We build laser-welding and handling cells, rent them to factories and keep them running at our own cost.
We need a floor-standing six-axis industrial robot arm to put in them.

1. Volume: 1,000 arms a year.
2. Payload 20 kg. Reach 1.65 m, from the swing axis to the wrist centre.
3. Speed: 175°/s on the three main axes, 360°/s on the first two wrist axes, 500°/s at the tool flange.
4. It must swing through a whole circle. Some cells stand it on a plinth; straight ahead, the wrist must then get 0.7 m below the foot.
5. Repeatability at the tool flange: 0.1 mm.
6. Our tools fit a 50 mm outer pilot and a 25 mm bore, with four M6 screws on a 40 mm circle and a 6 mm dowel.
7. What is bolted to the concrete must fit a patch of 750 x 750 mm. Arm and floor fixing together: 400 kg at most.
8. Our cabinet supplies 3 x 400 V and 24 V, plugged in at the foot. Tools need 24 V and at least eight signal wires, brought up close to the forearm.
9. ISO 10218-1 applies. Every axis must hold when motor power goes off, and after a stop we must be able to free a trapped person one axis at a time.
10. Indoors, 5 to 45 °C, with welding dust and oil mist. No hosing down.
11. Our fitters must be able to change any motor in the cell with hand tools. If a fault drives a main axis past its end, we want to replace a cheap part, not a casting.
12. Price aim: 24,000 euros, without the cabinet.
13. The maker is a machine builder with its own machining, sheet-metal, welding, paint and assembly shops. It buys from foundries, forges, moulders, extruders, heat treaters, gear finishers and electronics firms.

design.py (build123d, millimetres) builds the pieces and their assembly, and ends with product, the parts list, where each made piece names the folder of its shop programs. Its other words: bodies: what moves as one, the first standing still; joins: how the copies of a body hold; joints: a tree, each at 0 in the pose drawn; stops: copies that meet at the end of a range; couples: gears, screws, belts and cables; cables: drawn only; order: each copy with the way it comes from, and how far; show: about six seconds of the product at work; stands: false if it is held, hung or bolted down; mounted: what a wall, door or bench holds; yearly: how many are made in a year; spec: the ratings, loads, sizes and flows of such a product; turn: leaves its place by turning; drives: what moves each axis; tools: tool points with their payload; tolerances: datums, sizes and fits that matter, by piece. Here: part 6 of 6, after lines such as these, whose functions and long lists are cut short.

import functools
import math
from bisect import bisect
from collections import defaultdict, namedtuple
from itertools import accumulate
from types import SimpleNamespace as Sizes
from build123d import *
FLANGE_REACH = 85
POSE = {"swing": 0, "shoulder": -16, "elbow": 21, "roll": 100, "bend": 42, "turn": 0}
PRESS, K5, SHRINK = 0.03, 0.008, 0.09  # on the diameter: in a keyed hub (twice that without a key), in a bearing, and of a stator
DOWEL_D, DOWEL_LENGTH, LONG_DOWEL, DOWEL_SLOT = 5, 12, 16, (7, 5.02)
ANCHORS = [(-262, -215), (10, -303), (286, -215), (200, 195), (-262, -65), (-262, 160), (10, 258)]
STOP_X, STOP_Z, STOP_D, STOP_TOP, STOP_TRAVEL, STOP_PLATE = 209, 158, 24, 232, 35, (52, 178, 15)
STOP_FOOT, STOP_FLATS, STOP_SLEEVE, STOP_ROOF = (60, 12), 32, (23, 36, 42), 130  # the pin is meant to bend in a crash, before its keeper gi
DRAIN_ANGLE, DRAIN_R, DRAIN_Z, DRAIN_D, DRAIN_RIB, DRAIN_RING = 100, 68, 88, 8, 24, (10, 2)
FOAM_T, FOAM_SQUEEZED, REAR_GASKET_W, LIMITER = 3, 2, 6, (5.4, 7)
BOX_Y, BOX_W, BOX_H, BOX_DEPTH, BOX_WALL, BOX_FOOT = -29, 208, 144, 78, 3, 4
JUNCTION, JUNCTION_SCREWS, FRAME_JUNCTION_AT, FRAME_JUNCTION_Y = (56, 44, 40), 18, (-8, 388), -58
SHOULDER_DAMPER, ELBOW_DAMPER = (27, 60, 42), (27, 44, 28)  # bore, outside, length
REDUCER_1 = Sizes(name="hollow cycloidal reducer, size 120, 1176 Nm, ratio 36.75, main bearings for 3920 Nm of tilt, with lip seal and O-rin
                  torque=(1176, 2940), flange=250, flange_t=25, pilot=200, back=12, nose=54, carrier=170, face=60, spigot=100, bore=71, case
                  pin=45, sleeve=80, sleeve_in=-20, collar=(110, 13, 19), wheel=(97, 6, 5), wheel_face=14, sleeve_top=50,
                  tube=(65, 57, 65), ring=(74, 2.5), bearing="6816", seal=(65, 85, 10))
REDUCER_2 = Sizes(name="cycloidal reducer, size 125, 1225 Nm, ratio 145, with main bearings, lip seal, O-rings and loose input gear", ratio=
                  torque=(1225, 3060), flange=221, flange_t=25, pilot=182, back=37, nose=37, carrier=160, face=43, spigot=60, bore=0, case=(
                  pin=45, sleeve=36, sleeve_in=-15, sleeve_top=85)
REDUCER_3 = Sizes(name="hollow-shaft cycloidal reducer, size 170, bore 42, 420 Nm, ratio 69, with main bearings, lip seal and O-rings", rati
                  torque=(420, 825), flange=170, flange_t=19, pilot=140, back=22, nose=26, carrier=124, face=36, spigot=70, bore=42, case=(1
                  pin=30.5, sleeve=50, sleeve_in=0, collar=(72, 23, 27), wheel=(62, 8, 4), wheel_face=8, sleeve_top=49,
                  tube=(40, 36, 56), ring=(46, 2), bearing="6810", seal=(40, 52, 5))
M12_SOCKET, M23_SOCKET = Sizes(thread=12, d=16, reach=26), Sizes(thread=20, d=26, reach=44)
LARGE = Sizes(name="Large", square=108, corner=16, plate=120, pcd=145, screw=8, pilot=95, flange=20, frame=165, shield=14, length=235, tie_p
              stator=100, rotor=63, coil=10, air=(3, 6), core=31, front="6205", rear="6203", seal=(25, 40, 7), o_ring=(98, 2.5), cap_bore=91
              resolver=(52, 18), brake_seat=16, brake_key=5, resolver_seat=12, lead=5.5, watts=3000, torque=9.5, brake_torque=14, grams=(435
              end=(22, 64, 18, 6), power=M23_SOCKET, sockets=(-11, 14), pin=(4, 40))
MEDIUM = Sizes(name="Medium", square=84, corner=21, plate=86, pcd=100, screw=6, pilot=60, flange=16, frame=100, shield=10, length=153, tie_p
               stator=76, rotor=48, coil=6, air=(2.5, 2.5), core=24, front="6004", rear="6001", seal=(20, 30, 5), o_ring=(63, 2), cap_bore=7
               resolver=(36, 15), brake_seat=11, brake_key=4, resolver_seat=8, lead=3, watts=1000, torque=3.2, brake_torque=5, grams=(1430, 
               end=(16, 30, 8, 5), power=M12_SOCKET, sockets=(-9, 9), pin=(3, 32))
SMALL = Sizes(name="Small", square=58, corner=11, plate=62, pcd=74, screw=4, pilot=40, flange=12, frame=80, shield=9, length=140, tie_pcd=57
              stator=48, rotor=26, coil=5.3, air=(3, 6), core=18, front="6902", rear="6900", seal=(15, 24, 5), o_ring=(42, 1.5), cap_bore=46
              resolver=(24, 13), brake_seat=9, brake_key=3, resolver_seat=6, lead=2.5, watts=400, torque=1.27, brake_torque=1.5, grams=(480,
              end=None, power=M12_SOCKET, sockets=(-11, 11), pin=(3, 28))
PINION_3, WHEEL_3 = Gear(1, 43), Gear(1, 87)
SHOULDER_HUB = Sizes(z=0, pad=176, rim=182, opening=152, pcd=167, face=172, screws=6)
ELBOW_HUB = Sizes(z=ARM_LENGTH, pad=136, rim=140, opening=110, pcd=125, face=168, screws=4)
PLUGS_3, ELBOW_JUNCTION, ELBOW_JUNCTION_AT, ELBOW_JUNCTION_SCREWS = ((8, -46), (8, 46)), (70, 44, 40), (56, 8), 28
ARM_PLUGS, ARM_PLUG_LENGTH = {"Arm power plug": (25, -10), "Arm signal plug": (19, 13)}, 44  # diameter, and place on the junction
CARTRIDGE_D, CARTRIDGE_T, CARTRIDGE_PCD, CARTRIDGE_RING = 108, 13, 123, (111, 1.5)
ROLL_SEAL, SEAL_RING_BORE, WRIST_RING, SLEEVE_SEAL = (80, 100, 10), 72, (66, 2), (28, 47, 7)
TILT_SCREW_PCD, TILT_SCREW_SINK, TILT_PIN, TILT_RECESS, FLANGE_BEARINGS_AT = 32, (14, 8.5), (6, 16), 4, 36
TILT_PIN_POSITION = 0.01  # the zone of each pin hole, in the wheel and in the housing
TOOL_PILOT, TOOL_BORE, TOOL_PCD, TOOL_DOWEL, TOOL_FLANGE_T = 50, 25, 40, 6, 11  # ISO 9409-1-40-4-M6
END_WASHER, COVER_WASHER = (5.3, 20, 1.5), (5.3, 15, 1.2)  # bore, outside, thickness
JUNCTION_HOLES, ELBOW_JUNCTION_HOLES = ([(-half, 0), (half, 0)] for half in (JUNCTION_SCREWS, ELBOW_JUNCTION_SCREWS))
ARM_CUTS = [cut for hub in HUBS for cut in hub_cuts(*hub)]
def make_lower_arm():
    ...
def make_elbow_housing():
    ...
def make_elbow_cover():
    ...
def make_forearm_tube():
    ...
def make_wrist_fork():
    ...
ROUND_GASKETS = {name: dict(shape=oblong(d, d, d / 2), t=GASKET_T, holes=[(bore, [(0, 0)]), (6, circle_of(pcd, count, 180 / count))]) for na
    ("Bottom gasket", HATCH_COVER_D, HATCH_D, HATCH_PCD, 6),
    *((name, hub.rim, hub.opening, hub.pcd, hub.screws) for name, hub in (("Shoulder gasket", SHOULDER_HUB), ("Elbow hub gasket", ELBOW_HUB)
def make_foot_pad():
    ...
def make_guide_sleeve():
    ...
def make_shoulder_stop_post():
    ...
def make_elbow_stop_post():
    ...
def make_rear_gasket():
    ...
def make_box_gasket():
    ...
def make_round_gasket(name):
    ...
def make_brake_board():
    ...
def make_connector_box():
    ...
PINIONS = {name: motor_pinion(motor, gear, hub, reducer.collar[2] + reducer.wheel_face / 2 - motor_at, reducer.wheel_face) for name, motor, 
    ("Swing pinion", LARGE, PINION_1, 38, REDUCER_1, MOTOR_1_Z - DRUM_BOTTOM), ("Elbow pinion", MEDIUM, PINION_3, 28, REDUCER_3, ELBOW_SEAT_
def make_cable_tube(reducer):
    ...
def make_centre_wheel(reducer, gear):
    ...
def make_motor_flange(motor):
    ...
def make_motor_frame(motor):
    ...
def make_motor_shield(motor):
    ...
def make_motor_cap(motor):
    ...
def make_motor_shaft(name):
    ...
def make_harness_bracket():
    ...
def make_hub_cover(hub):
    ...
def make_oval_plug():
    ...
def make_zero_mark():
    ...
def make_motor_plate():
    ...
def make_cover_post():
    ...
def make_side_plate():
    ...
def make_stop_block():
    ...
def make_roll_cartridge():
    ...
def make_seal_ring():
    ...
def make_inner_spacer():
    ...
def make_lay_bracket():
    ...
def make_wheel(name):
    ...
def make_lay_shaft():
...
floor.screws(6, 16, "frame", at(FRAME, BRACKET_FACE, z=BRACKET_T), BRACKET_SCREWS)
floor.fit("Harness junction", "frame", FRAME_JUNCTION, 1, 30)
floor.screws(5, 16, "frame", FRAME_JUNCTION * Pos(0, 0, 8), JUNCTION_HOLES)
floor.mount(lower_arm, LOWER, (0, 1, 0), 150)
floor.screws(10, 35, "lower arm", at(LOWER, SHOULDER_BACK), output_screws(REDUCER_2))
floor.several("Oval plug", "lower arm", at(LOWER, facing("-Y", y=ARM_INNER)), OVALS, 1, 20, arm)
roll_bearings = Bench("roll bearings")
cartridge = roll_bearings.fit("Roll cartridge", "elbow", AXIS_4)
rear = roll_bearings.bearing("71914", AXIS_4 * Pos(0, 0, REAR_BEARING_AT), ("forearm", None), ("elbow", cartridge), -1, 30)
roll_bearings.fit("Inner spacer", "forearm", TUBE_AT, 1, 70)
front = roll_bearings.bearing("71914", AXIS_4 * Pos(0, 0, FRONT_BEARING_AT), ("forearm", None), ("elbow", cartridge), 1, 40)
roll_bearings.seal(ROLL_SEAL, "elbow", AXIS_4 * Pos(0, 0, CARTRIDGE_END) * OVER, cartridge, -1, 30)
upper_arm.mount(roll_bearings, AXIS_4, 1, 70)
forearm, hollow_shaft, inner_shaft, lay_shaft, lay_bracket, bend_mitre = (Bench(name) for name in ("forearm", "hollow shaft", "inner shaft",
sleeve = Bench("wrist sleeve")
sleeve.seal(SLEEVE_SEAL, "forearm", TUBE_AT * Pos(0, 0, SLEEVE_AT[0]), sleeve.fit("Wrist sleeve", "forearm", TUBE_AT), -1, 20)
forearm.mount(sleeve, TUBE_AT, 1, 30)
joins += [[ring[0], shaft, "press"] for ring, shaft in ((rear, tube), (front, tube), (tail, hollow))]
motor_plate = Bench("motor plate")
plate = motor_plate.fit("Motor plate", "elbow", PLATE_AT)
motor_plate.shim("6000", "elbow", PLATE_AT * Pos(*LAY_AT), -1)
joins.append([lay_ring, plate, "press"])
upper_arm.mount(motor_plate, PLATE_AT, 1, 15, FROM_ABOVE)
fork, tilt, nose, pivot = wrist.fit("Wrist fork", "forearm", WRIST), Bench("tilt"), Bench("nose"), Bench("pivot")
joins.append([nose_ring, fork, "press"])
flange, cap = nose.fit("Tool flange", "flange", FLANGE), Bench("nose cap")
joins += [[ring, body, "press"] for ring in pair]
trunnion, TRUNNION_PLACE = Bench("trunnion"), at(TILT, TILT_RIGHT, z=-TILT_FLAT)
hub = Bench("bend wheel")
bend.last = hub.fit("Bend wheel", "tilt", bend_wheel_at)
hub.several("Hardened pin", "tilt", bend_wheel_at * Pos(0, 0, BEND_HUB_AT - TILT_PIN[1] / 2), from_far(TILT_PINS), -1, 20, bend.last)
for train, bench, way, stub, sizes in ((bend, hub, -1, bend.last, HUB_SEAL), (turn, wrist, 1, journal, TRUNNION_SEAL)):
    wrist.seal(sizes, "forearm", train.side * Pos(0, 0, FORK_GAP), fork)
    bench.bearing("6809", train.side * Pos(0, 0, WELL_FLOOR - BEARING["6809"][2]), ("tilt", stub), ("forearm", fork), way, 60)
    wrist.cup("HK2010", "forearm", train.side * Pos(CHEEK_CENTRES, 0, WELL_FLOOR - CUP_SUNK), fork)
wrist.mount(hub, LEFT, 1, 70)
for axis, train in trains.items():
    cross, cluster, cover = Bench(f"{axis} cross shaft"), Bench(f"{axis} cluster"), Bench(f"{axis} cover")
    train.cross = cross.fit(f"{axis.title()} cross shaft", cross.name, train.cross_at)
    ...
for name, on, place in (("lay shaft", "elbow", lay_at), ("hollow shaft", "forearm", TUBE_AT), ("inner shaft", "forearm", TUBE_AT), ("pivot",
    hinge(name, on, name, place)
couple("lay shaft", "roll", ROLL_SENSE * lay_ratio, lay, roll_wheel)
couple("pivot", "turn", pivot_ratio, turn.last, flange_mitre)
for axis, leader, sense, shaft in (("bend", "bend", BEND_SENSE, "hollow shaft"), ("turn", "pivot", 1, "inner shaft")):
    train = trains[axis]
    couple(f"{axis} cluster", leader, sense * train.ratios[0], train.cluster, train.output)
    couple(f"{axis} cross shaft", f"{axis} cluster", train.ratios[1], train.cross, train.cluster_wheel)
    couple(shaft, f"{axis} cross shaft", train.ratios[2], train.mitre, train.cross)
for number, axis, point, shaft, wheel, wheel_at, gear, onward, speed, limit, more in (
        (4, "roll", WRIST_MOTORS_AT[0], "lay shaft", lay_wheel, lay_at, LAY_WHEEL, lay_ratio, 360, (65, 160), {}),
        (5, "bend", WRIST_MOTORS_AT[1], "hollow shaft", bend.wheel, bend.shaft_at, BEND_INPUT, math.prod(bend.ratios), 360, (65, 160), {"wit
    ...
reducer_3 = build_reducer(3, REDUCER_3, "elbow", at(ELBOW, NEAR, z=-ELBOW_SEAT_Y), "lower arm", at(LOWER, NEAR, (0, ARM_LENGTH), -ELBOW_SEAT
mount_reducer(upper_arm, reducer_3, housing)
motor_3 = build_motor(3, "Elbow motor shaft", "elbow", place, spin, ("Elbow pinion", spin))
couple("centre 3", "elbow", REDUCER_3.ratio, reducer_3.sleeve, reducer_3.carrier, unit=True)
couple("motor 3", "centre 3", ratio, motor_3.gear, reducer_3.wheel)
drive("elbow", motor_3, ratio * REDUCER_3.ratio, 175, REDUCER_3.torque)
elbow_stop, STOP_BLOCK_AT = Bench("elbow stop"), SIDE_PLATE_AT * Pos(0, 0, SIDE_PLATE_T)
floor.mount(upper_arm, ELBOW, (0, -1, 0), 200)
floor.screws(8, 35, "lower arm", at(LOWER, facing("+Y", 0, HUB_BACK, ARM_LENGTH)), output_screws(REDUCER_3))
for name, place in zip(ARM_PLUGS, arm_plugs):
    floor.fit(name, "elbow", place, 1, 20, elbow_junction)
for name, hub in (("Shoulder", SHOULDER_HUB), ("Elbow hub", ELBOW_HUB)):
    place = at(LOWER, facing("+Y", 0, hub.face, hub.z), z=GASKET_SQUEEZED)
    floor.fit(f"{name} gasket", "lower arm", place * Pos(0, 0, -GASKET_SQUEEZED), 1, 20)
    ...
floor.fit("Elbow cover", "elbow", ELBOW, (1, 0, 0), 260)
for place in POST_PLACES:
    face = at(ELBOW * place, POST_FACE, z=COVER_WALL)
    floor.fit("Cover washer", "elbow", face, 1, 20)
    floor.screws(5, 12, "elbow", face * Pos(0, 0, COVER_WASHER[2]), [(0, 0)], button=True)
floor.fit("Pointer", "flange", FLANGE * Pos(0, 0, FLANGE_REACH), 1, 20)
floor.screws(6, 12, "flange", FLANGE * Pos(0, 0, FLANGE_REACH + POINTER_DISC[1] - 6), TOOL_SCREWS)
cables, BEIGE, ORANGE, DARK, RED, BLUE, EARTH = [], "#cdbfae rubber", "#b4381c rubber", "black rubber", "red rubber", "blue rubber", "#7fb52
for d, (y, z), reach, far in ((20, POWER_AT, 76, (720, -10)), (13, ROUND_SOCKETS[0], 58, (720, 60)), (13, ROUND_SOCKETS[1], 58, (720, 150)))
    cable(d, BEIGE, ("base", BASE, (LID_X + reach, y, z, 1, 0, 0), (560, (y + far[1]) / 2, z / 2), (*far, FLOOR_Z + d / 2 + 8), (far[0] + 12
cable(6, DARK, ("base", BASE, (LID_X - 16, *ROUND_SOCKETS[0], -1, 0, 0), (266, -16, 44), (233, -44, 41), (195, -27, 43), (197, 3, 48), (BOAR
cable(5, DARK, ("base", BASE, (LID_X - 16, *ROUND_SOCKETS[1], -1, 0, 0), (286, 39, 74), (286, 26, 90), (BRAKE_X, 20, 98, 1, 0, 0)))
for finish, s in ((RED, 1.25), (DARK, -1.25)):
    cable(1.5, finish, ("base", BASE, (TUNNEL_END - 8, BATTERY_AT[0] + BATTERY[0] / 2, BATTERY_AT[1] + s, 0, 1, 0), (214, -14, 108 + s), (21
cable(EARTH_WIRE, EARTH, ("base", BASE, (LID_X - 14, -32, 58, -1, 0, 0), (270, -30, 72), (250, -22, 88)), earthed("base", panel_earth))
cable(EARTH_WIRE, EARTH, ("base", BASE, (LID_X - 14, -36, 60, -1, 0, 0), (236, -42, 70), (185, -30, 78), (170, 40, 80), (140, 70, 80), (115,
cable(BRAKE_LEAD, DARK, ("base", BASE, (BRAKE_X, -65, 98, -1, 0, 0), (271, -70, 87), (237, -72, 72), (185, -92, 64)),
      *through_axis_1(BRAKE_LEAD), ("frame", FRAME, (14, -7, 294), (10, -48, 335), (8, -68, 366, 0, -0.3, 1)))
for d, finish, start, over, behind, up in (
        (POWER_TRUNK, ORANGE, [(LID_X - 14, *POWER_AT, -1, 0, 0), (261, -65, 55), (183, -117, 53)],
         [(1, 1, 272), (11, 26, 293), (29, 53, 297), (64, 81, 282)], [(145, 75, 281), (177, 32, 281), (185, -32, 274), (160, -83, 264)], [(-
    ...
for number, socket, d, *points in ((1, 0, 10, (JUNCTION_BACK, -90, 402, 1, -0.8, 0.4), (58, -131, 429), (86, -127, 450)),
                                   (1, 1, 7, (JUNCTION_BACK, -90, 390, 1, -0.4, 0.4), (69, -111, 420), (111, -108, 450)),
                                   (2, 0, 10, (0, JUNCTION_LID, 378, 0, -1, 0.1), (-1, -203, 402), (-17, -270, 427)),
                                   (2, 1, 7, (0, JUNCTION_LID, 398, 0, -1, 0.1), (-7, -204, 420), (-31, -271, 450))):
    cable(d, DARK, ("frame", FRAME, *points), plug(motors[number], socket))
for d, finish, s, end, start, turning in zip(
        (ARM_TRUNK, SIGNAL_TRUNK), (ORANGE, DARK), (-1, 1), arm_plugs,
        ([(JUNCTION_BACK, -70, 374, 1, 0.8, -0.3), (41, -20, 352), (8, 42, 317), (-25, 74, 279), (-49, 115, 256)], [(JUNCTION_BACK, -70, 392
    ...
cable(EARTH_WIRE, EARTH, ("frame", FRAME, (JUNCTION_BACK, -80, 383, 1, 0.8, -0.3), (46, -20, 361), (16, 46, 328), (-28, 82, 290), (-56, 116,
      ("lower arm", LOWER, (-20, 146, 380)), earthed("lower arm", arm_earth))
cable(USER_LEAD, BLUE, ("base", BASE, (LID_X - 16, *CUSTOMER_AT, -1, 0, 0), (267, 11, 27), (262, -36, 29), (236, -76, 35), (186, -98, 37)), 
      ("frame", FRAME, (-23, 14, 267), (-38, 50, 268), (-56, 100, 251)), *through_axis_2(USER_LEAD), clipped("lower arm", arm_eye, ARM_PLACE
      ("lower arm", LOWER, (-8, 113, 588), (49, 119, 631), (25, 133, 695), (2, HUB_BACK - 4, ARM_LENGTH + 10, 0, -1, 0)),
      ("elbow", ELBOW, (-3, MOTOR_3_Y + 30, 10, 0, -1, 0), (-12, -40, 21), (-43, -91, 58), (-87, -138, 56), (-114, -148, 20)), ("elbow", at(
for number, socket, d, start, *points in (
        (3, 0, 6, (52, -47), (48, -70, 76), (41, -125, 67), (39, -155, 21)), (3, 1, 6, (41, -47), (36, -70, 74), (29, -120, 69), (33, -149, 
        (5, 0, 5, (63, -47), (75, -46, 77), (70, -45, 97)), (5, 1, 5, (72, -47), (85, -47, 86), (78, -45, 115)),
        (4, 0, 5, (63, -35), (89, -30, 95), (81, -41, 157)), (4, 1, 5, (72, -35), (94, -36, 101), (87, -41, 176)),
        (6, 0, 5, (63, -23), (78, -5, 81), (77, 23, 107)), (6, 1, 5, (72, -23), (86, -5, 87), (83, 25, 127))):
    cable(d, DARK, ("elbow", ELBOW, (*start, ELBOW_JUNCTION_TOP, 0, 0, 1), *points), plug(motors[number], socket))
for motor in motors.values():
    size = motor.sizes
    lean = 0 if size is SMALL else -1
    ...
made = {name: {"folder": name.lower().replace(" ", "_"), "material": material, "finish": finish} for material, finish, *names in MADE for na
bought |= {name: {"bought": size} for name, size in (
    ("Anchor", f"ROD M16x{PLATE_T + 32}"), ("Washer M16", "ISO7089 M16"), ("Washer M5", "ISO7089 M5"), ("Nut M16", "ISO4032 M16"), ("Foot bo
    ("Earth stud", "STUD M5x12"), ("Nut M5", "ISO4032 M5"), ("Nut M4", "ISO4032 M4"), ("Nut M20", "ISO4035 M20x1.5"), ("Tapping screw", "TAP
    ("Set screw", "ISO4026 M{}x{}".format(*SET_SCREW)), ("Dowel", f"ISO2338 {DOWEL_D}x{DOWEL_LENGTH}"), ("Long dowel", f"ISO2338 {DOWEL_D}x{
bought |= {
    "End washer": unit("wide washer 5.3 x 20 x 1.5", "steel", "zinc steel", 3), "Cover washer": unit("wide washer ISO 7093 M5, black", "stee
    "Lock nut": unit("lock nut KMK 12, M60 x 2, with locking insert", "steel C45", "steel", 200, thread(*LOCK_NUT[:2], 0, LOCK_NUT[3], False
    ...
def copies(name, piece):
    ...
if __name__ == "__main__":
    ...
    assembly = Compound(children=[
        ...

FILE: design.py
        *copies("Connector box", make_connector_box()),  # Connector box
        *copies("Brake board", make_brake_board()),  # Brake board
        *copies("Rear gasket", make_rear_gasket()),  # Rear gasket
        *copies("Box gasket", make_box_gasket()),  # Box gasket
        *copies("Guide sleeve", make_guide_sleeve()),  # Guide sleeve
        *copies("Foot pad", make_foot_pad()),  # Foot pad
        *copies("Large motor flange", make_motor_flange(LARGE)),  # Large motor flange
        *copies("Large motor shaft", make_motor_shaft("Large motor shaft")),  # Large motor shaft
        *copies("Swing pinion", make_wheel("Swing pinion")),  # Swing pinion
        *copies("Large motor frame", make_motor_frame(LARGE)),  # Large motor frame
        *copies("Large motor shield", make_motor_shield(LARGE)),  # Large motor shield
        *copies("Large motor cap", make_motor_cap(LARGE)),  # Large motor cap
        *copies("Shoulder stop post", make_shoulder_stop_post()),  # Shoulder stop post
        *copies("Harness bracket", make_harness_bracket()),  # Harness bracket
        *copies("Lower arm", make_lower_arm()),  # Lower arm
        *copies("Zero mark", make_zero_mark()),  # Zero mark
        *copies("Cable tube 3", make_cable_tube(REDUCER_3)),  # Cable tube 3
        *copies("Oval plug", make_oval_plug()),  # Oval plug
        *copies("Elbow housing", make_elbow_housing()),  # Elbow housing
        *copies("Roll cartridge", make_roll_cartridge()),  # Roll cartridge
        *copies("Inner spacer", make_inner_spacer()),  # Inner spacer
        *copies("Forearm tube", make_forearm_tube()),  # Forearm tube
        *copies("Seal ring", make_seal_ring()),  # Seal ring
        *copies("Wrist sleeve", make_wrist_sleeve()),  # Wrist sleeve
        *copies("Roll wheel", make_wheel("Roll wheel")),  # Roll wheel
        *copies("Hollow shaft", make_hollow_shaft()),  # Hollow shaft
        *copies("Bend mitre", make_mitre("Bend mitre")),  # Bend mitre
        *copies("Inner shaft", make_inner_shaft()),  # Inner shaft
        *copies("Turn mitre", make_mitre("Turn mitre")),  # Turn mitre
        *copies("Lay shaft", make_lay_shaft()),  # Lay shaft
        *copies("Lay bracket", make_lay_bracket()),  # Lay bracket
        *copies("Lay wheel", make_wheel("Lay wheel")),  # Lay wheel
        *copies("Bend input wheel", make_wheel("Bend input wheel")),  # Bend input wheel
        *copies("Turn input wheel", make_wheel("Turn input wheel")),  # Turn input wheel
        *copies("Motor plate", make_motor_plate()),  # Motor plate
        *copies("Wrist fork", make_wrist_fork()),  # Wrist fork
        *copies("Tool flange", make_tool_flange()),  # Tool flange
        *copies("Nose cap", make_nose_cap()),  # Nose cap
        *copies("Flange mitre", make_mitre("Flange mitre")),  # Flange mitre
        *copies("Tilt housing", make_tilt_housing()),  # Tilt housing
        *copies("Pivot shaft", make_mitre("Pivot shaft")),  # Pivot shaft
        *copies("Trunnion", make_trunnion()),  # Trunnion
        *copies("Bend wheel", make_bend_wheel()),  # Bend wheel
        *copies("Turn wheel", make_wheel("Turn wheel")),  # Turn wheel
        *copies("Bend cross shaft", make_mitre("Bend cross shaft")),  # Bend cross shaft
        *copies("Cluster shaft", make_cluster_shaft()),  # Cluster shaft
        *copies("Cluster wheel", make_wheel("Cluster wheel")),  # Cluster wheel
        *copies("Side cover", make_side_cover()),  # Side cover
        *copies("Turn cross shaft", make_mitre("Turn cross shaft")),  # Turn cross shaft
        *copies("Small motor flange", make_motor_flange(SMALL)),  # Small motor flange
        *copies("Roll motor shaft", make_motor_shaft("Roll motor shaft")),  # Roll motor shaft
        *copies("Small motor frame", make_motor_frame(SMALL)),  # Small motor frame
        *copies("Small motor shield", make_motor_shield(SMALL)),  # Small motor shield
        *copies("Small motor cap", make_motor_cap(SMALL)),  # Small motor cap
        *copies("Bend motor shaft", make_motor_shaft("Bend motor shaft")),  # Bend motor shaft
        *copies("Turn motor shaft", make_motor_shaft("Turn motor shaft")),  # Turn motor shaft
        *copies("Centre wheel 3", make_centre_wheel(REDUCER_3, WHEEL_3)),  # Centre wheel 3
        *copies("Medium motor flange", make_motor_flange(MEDIUM)),  # Medium motor flange
        *copies("Elbow motor shaft", make_motor_shaft("Elbow motor shaft")),  # Elbow motor shaft
        *copies("Elbow pinion", make_wheel("Elbow pinion")),  # Elbow pinion
        *copies("Medium motor frame", make_motor_frame(MEDIUM)),  # Medium motor frame
        *copies("Medium motor shield", make_motor_shield(MEDIUM)),  # Medium motor shield
        *copies("Medium motor cap", make_motor_cap(MEDIUM)),  # Medium motor cap
        *copies("Cover post", make_cover_post()),  # Cover post
        *copies("Stop block", make_stop_block()),  # Stop block
        *copies("Elbow stop post", make_elbow_stop_post()),  # Elbow stop post
        *copies("Side plate", make_side_plate()),  # Side plate
        *copies("Shoulder gasket", make_round_gasket("Shoulder gasket")),  # Shoulder gasket
        *copies("Shoulder cover", make_hub_cover(SHOULDER_HUB)),  # Shoulder cover
        *copies("Elbow hub gasket", make_round_gasket("Elbow hub gasket")),  # Elbow hub gasket
        *copies("Elbow hub cover", make_hub_cover(ELBOW_HUB)),  # Elbow hub cover
        *copies("Elbow cover", make_elbow_cover()),  # Elbow cover
        *copies("Pointer", make_pointer()),  # Pointer
        *copies("Anchor", make_anchor()),  # Anchor
        *copies("Arm power plug", make_arm_plug("Arm power plug")),  # Arm power plug

        *copies("Arm signal plug", make_arm_plug("Arm signal plug")),  # Arm signal plug
        *copies("Battery", make_battery()),  # Battery
        *copies("Bearing 6000 inner", make_bearing("6000", inner=True)),  # Bearing 6000 inner
        *copies("Bearing 6000 outer", make_bearing("6000", inner=False)),  # Bearing 6000 outer
        *copies("Bearing 6001 inner", make_bearing("6001", inner=True)),  # Bearing 6001 inner
        *copies("Bearing 6001 outer", make_bearing("6001", inner=False)),  # Bearing 6001 outer
        *copies("Bearing 6004 inner", make_bearing("6004", inner=True)),  # Bearing 6004 inner
        *copies("Bearing 6004 outer", make_bearing("6004", inner=False)),  # Bearing 6004 outer
        *copies("Bearing 6203 inner", make_bearing("6203", inner=True)),  # Bearing 6203 inner
        *copies("Bearing 6203 outer", make_bearing("6203", inner=False)),  # Bearing 6203 outer
        *copies("Bearing 6205 inner", make_bearing("6205", inner=True)),  # Bearing 6205 inner
        *copies("Bearing 6205 outer", make_bearing("6205", inner=False)),  # Bearing 6205 outer
        *copies("Bearing 6800 inner", make_bearing("6800", inner=True)),  # Bearing 6800 inner
        *copies("Bearing 6800 outer", make_bearing("6800", inner=False)),  # Bearing 6800 outer
        *copies("Bearing 6809 inner", make_bearing("6809", inner=True)),  # Bearing 6809 inner
        *copies("Bearing 6809 outer", make_bearing("6809", inner=False)),  # Bearing 6809 outer
        *copies("Bearing 6810 inner", make_bearing("6810", inner=True)),  # Bearing 6810 inner
        *copies("Bearing 6810 outer", make_bearing("6810", inner=False)),  # Bearing 6810 outer
        *copies("Bearing 6816 inner", make_bearing("6816", inner=True)),  # Bearing 6816 inner
        *copies("Bearing 6816 outer", make_bearing("6816", inner=False)),  # Bearing 6816 outer
        *copies("Bearing 6900 inner", make_bearing("6900", inner=True)),  # Bearing 6900 inner
        *copies("Bearing 6900 outer", make_bearing("6900", inner=False)),  # Bearing 6900 outer
        *copies("Bearing 6902 inner", make_bearing("6902", inner=True)),  # Bearing 6902 inner
        *copies("Bearing 6902 outer", make_bearing("6902", inner=False)),  # Bearing 6902 outer
        *copies("Bearing 6905 inner", make_bearing("6905", inner=True)),  # Bearing 6905 inner
        *copies("Bearing 6905 outer", make_bearing("6905", inner=False)),  # Bearing 6905 outer
        *copies("Bearing 6907 inner", make_bearing("6907", inner=True)),  # Bearing 6907 inner
        *copies("Bearing 6907 outer", make_bearing("6907", inner=False)),  # Bearing 6907 outer
        *copies("Bearing 7006 inner", make_bearing("7006", inner=True)),  # Bearing 7006 inner
        *copies("Bearing 7006 outer", make_bearing("7006", inner=False)),  # Bearing 7006 outer
        *copies("Bearing 71914 inner", make_bearing("71914", inner=True)),  # Bearing 71914 inner
        *copies("Bearing 71914 outer", make_bearing("71914", inner=False)),  # Bearing 71914 outer
        *copies("Bearing NKIB5903 inner", make_bearing("NKIB5903", inner=True)),  # Bearing NKIB5903 inner
        *copies("Bearing NKIB5903 outer", make_bearing("NKIB5903", inner=False)),  # Bearing NKIB5903 outer
        *copies("Brake button", make_brake_button()),  # Brake button
        *copies("Button nut", make_nut(12, 14, 2)),  # Button nut
        *copies("Button screw M10x30", make_button_screw(10, 30)),  # Button screw M10x30
        *copies("Button screw M4x16", make_button_screw(4, 16)),  # Button screw M4x16
        *copies("Button screw M4x8", make_button_screw(4, 8)),  # Button screw M4x8
        *copies("Button screw M5x12", make_button_screw(5, 12)),  # Button screw M5x12
        *copies("Cable clip 23", make_cable_clip(23)),  # Cable clip 23
        *copies("Cable clip 26", make_cable_clip(26)),  # Cable clip 26
        *copies("Cable guide", make_cable_guide()),  # Cable guide
        *copies("Cartridge O-ring", make_o_ring(*CARTRIDGE_RING)),  # Cartridge O-ring
        *copies("Clip post", make_clip_post()),  # Clip post
        *copies("Cover washer", make_ring(*COVER_WASHER)),  # Cover washer
        *copies("Customer socket", make_customer_socket()),  # Customer socket
        *copies("Damper", make_ring(*ELBOW_DAMPER)),  # Damper
        *copies("Deck grommet", make_deck_grommet()),  # Deck grommet
        *copies("Dowel", make_dowel(DOWEL_D, DOWEL_LENGTH)),  # Dowel
        *copies("Drain O-ring", make_o_ring(*DRAIN_RING)),  # Drain O-ring
        *copies("Earth stud", make_earth_stud()),  # Earth stud
        *copies("Earth terminal", make_earth_terminal()),  # Earth terminal
        *copies("Elbow junction", make_junction(ELBOW_JUNCTION, ELBOW_JUNCTION_HOLES, ARM_PLUGS.values())),  # Elbow junction
        *copies("End washer", make_ring(*END_WASHER)),  # End washer
        *copies("Foot bolt", make_foot_bolt()),  # Foot bolt
        *copies("Hardened pin", make_dowel(TILT_PIN[0] + K5, TILT_PIN[1])),  # Hardened pin
        *copies("Harness junction", make_junction(JUNCTION, JUNCTION_HOLES)),  # Harness junction
        *copies("Key 3x10", make_key(3, 10)),  # Key 3x10
        *copies("Key 3x8", make_key(3, 8)),  # Key 3x8
        *copies("Key 4x12", make_key(4, 12)),  # Key 4x12
        *copies("Key 4x8", make_key(4, 8)),  # Key 4x8
        *copies("Key 5x14", make_key(5, 14)),  # Key 5x14
        *copies("Key 5x16", make_key(5, 16)),  # Key 5x16
        *copies("Key 5x18", make_key(5, 18)),  # Key 5x18
        *copies("Key 6x36", make_key(6, 36)),  # Key 6x36
        *copies("Key 8x28", make_key(8, 28)),  # Key 8x28
        *copies("Large O-ring", make_o_ring(*LARGE.o_ring)),  # Large O-ring
        *copies("Large brake", make_brake(LARGE, disc=False)),  # Large brake
        *copies("Large brake disc", make_brake(LARGE, disc=True)),  # Large brake disc
        *copies("Large brake pin", make_dowel(*LARGE.pin)),  # Large brake pin
        *copies("Large power socket", make_motor_socket(M23_SOCKET)),  # Large power socket
        *copies("Large resolver", make_resolver(LARGE, rotor=False)),  # Large resolver
        *copies("Large resolver rotor", make_resolver(LARGE, rotor=True)),  # Large resolver rotor
        *copies("Large rotor", make_rotor(LARGE)),  # Large rotor
        *copies("Large stator", make_stator(LARGE)),  # Large stator
        *copies("Limiter", make_ring(*LIMITER, BOX_FOOT + FOAM_SQUEEZED)),  # Limiter
        *copies("Lock nut", make_lock_nut()),  # Lock nut
        *copies("Long dowel", make_dowel(DOWEL_D, LONG_DOWEL)),  # Long dowel
        *copies("Medium O-ring", make_o_ring(*MEDIUM.o_ring)),  # Medium O-ring
        *copies("Medium brake", make_brake(MEDIUM, disc=False)),  # Medium brake
        *copies("Medium brake disc", make_brake(MEDIUM, disc=True)),  # Medium brake disc
        *copies("Medium brake pin", make_dowel(*MEDIUM.pin)),  # Medium brake pin
        *copies("Medium resolver", make_resolver(MEDIUM, rotor=False)),  # Medium resolver
        *copies("Medium resolver rotor", make_resolver(MEDIUM, rotor=True)),  # Medium resolver rotor
        *copies("Medium rotor", make_rotor(MEDIUM)),  # Medium rotor
        *copies("Medium stator", make_stator(MEDIUM)),  # Medium stator
        *copies("Motor power socket", make_motor_socket(M12_SOCKET)),  # Motor power socket
        *copies("Motor signal socket", make_motor_socket(M12_SOCKET)),  # Motor signal socket
        *copies("Needle cup HK1212", make_needle_cup("HK1212")),  # Needle cup HK1212
        *copies("Needle cup HK1312", make_needle_cup("HK1312")),  # Needle cup HK1312
        *copies("Needle cup HK2010", make_needle_cup("HK2010")),  # Needle cup HK2010
        *copies("Nut M16", make_nut(16, 24, 14.8)),  # Nut M16
        *copies("Nut M20", make_nut(20, 30, 10)),  # Nut M20
        *copies("Nut M4", make_nut(4, 7, 3.2)),  # Nut M4
        *copies("Nut M5", make_nut(5, 8, 4.7)),  # Nut M5
        *copies("Oil plug", make_oil_plug()),  # Oil plug
        *copies("Power socket", make_power_socket()),  # Power socket
        *copies("Reducer 1 carrier", make_reducer_carrier(REDUCER_1)),  # Reducer 1 carrier
        *copies("Reducer 1 case", make_reducer_case(REDUCER_1)),  # Reducer 1 case
        *copies("Reducer 1 input", make_reducer_input(REDUCER_1)),  # Reducer 1 input
        *copies("Reducer 2 carrier", make_reducer_carrier(REDUCER_2)),  # Reducer 2 carrier
        *copies("Reducer 2 case", make_reducer_case(REDUCER_2)),  # Reducer 2 case
        *copies("Reducer 2 input", make_reducer_input(REDUCER_2)),  # Reducer 2 input
        *copies("Reducer 3 carrier", make_reducer_carrier(REDUCER_3)),  # Reducer 3 carrier
        *copies("Reducer 3 case", make_reducer_case(REDUCER_3)),  # Reducer 3 case
        *copies("Reducer 3 input", make_reducer_input(REDUCER_3)),  # Reducer 3 input
        *copies("Round socket", make_round_socket()),  # Round socket
        *copies("Screw M10x25", make_screw(10, 25)),  # Screw M10x25
        *copies("Screw M10x35", make_screw(10, 35)),  # Screw M10x35
        *copies("Screw M10x40", make_screw(10, 40)),  # Screw M10x40
        *copies("Screw M12x40", make_screw(12, 40)),  # Screw M12x40
        *copies("Screw M3x30", make_screw(3, 30)),  # Screw M3x30
        *copies("Screw M3x5", make_screw(3, 5)),  # Screw M3x5
        *copies("Screw M3x6", make_screw(3, 6)),  # Screw M3x6
        *copies("Screw M4x12", make_screw(4, 12)),  # Screw M4x12
        *copies("Screw M4x20", make_screw(4, 20)),  # Screw M4x20
        *copies("Screw M4x40", make_screw(4, 40)),  # Screw M4x40
        *copies("Screw M4x55", make_screw(4, 55)),  # Screw M4x55
        *copies("Screw M5x10", make_screw(5, 10)),  # Screw M5x10
        *copies("Screw M5x16", make_screw(5, 16)),  # Screw M5x16
        *copies("Screw M5x20", make_screw(5, 20)),  # Screw M5x20
        *copies("Screw M5x45", make_screw(5, 45)),  # Screw M5x45
        *copies("Screw M6x12", make_screw(6, 12)),  # Screw M6x12
        *copies("Screw M6x16", make_screw(6, 16)),  # Screw M6x16
        *copies("Screw M6x20", make_screw(6, 20)),  # Screw M6x20
        *copies("Screw M6x25", make_screw(6, 25)),  # Screw M6x25
        *copies("Screw M6x30", make_screw(6, 30)),  # Screw M6x30
        *copies("Screw M8x35", make_screw(8, 35)),  # Screw M8x35
        *copies("Screw M8x40", make_screw(8, 40)),  # Screw M8x40
        *copies("Seal 15x24x5", make_seal(15, 24, 5)),  # Seal 15x24x5
        *copies("Seal 20x30x5", make_seal(20, 30, 5)),  # Seal 20x30x5
        *copies("Seal 25x40x7", make_seal(25, 40, 7)),  # Seal 25x40x7
        *copies("Seal 28x47x7", make_seal(28, 47, 7)),  # Seal 28x47x7
        *copies("Seal 35x47x5", make_seal(35, 47, 5)),  # Seal 35x47x5
        *copies("Seal 40x52x5", make_seal(40, 52, 5)),  # Seal 40x52x5
        *copies("Seal 45x55x5", make_seal(45, 55, 5)),  # Seal 45x55x5
        *copies("Seal 45x58x5", make_seal(45, 58, 5)),  # Seal 45x58x5
        *copies("Seal 65x85x10", make_seal(65, 85, 10)),  # Seal 65x85x10
        *copies("Seal 80x100x10", make_seal(80, 100, 10)),  # Seal 80x100x10
        *copies("Set screw", make_set_screw()),  # Set screw
        *copies("Shim 13", make_shim(13)),  # Shim 13
        *copies("Shim 21", make_shim(21)),  # Shim 21
        *copies("Shim 22", make_shim(22)),  # Shim 22
        *copies("Shim 26", make_shim(26)),  # Shim 26
        *copies("Shim 28", make_shim(28)),  # Shim 28
        *copies("Shim 35", make_shim(35)),  # Shim 35
        *copies("Shim 40", make_shim(40)),  # Shim 40
        *copies("Shim 55", make_shim(55)),  # Shim 55
        *copies("Shoulder damper", make_ring(*SHOULDER_DAMPER)),  # Shoulder damper
        *copies("Small O-ring", make_o_ring(*SMALL.o_ring)),  # Small O-ring
        *copies("Small brake", make_brake(SMALL, disc=False)),  # Small brake
        *copies("Small brake disc", make_brake(SMALL, disc=True)),  # Small brake disc
        *copies("Small brake pin", make_dowel(*SMALL.pin)),  # Small brake pin
        *copies("Small resolver", make_resolver(SMALL, rotor=False)),  # Small resolver
        *copies("Small resolver rotor", make_resolver(SMALL, rotor=True)),  # Small resolver rotor
        *copies("Small rotor", make_rotor(SMALL)),  # Small rotor
        *copies("Small stator", make_stator(SMALL)),  # Small stator
        *copies("Standoff", make_ring(3, 4.2, 10)),  # Standoff
        *copies("Stop sleeve", make_ring(*STOP_SLEEVE)),  # Stop sleeve
        *copies("Taper plug", make_taper_plug()),  # Taper plug
        *copies("Tapping screw", make_tapping_screw()),  # Tapping screw
        *copies("Tie screw M3x90", make_screw(3, 90)),  # Tie screw M3x90
        *copies("Tie screw M4x110", make_screw(4, 110)),  # Tie screw M4x110
        *copies("Tie screw M5x180", make_screw(5, 180)),  # Tie screw M5x180

        *copies("Tube O-ring 1", make_o_ring(*REDUCER_1.ring)),  # Tube O-ring 1
        *copies("Tube O-ring 3", make_o_ring(*REDUCER_3.ring)),  # Tube O-ring 3
        *copies("User socket", make_user_socket()),  # User socket
        *copies("Washer M16", make_ring(17, 30, 3)),  # Washer M16
        *copies("Washer M5", make_ring(5.3, 10, 1)),  # Washer M5
        *copies("Wrist O-ring", make_o_ring(*WRIST_RING)),  # Wrist O-ring
    ])

product = {
    "name": "Six-axis industrial robot arm",
    "yearly": 1000,
    "pieces": {**made, **bought},
    "bodies": {"base": bodies["base"], **bodies},
    # The angular-contact pairs go into K7 seats in steel, and their inner rings take up the preload.
    "joins": joins,
    # Both pins of the bend wheel are tight in both pieces, so their holes are held close and gauged.
    "tolerances": {name: {"features": [{"at": world(cut.plane.location, (*point, -cut.depth / 2)), "d": cut.d, "position": TILT_PIN_POSITION}
                                       for cut in cuts if cut.note == "pins" for point in cut.points]}
                   for name, cuts in (("Bend wheel", BEND_WHEEL_CUTS), ("Tilt housing", TILT_CUTS))},
    "joints": joints,
    # Motor 5 also turns with the roll, and motor 6 and its train with the roll and the bend; a couple names only the axis that its motor drives
    "couples": couples,
    "stops": [{"joint": "stop pin", "at": side * STOP_TRAVEL, "between": [stop_pin, keeper]} for side in (1, -1)],
    "drives": drives,
    "tools": [{"on": flange, "at": world(FLANGE, (0, 0, FLANGE_REACH)), "payload_kg": 20}],
    # The controller stands in its own cabinet. Its two-channel stop circuit opens the drives' contactors and the line that lifts the brakes.
    # Motor power: six fused drives, 3 x 400 V; rated 7.5 A for motors 1 and 2, 2.4 A for motor 3 and 1 A for motors 4 to 6, and 20, 7.2 and 3 A for a second.
    # Motors 1 and 2 have the 40 A poles of the power socket, 2.5 mm2 in the orange trunk, the 30 A junction on the frame and 30 A sockets;
    # motors 3 to 6 have its 10 A poles, 0.75 mm2 on through the arm's orange trunk, the 10 A plug and junction in the elbow, and 14 A sockets.
    # Earth: from the power socket to the rear plate and the base, and in the trunks to the lower arm and to each motor, which is bolted to bare metal.
    # Brakes: two fused lines of 24 V, 4 A, from the second round socket to the brake board. The switched one lifts all six; the other stays live in a stop, and
    # each button lifts one brake from it while it is held. In a power cut, a battery plugged into the same socket feeds the buttons' line alone. The brake lead runs to the junction, and its cores go on in the power leads.
    # Signals: 24 V, 0.5 A, and RS-422 from the first round socket to the measurement board, which excites the six resolvers (3 V, 10 kHz, 20 mA each) and reads them,
    # and the six thermistors in series, through the dark trunks and signal leads. With the controller off it takes 0.13 mA from its 7.2 V battery, which keeps the
    # turn counts for two years.
    # User: the blue lead, 2 x 1 mm2 and 10 x 0.14 mm2, joins the customer socket on the box pin for pin to the user socket on the elbow, for the customer's own 24 V and signals.
    # The trunks and leads that pass an axis are robot cable, rated for 360 degrees of twist a metre; they take about 190 on axis 1, under 205 on axis 2 and 275 on axis 3.
    "cables": cables,
    # The harness is pulled in from the junction on the frame before its clips, slit grommets and covers go on: down cable tube 1 with bare crimp contacts, and
    # up the arm, where its two plugs pass the shoulder's cover and cable tube 3 one after the other. Screws get thread locker, and stators retaining compound.
    # The joints of the motor housings, the motor plate, seal ring, wrist sleeve, side covers, nose cap and hub of the bend wheel get flange sealant, and the gear cases oil.
    # The elbow cover is only a guard over motors and plugs that are sealed themselves
    "order": floor.steps,
    "show": [{"move": {"swing": 25, "shoulder": 25, "elbow": -20, "turn": 210}, "seconds": 1.1},
             {"move": {"swing": 35, "shoulder": 32, "elbow": -22, "bend": 28, "turn": 210}, "seconds": 0.5},
             {"move": {"swing": 35, "shoulder": 50, "elbow": -16, "roll": 80, "bend": 9, "turn": 210}, "seconds": 1},
             {"move": {"swing": -35, "shoulder": 50, "elbow": -16, "roll": 80, "bend": 9, "turn": -210}, "seconds": 1.8},
             {"move": {"swing": -50, "shoulder": 15, "elbow": -45, "roll": -40, "bend": -100, "turn": -60}, "seconds": 1},
             {"move": dict.fromkeys(POSE, 0), "seconds": 1}],
    "stands": False,
    "mounted": [plate_on_floor, *(f"Anchor-{k + 1}" for k in range(len(ANCHORS)))],  # the anchors go on 125 into the concrete
    "spec": {"grams": 275000 + 88000, "volts": 400, "watts": 3400, "mates": [[flange, f"PCD {TOOL_PCD}"]]},
}
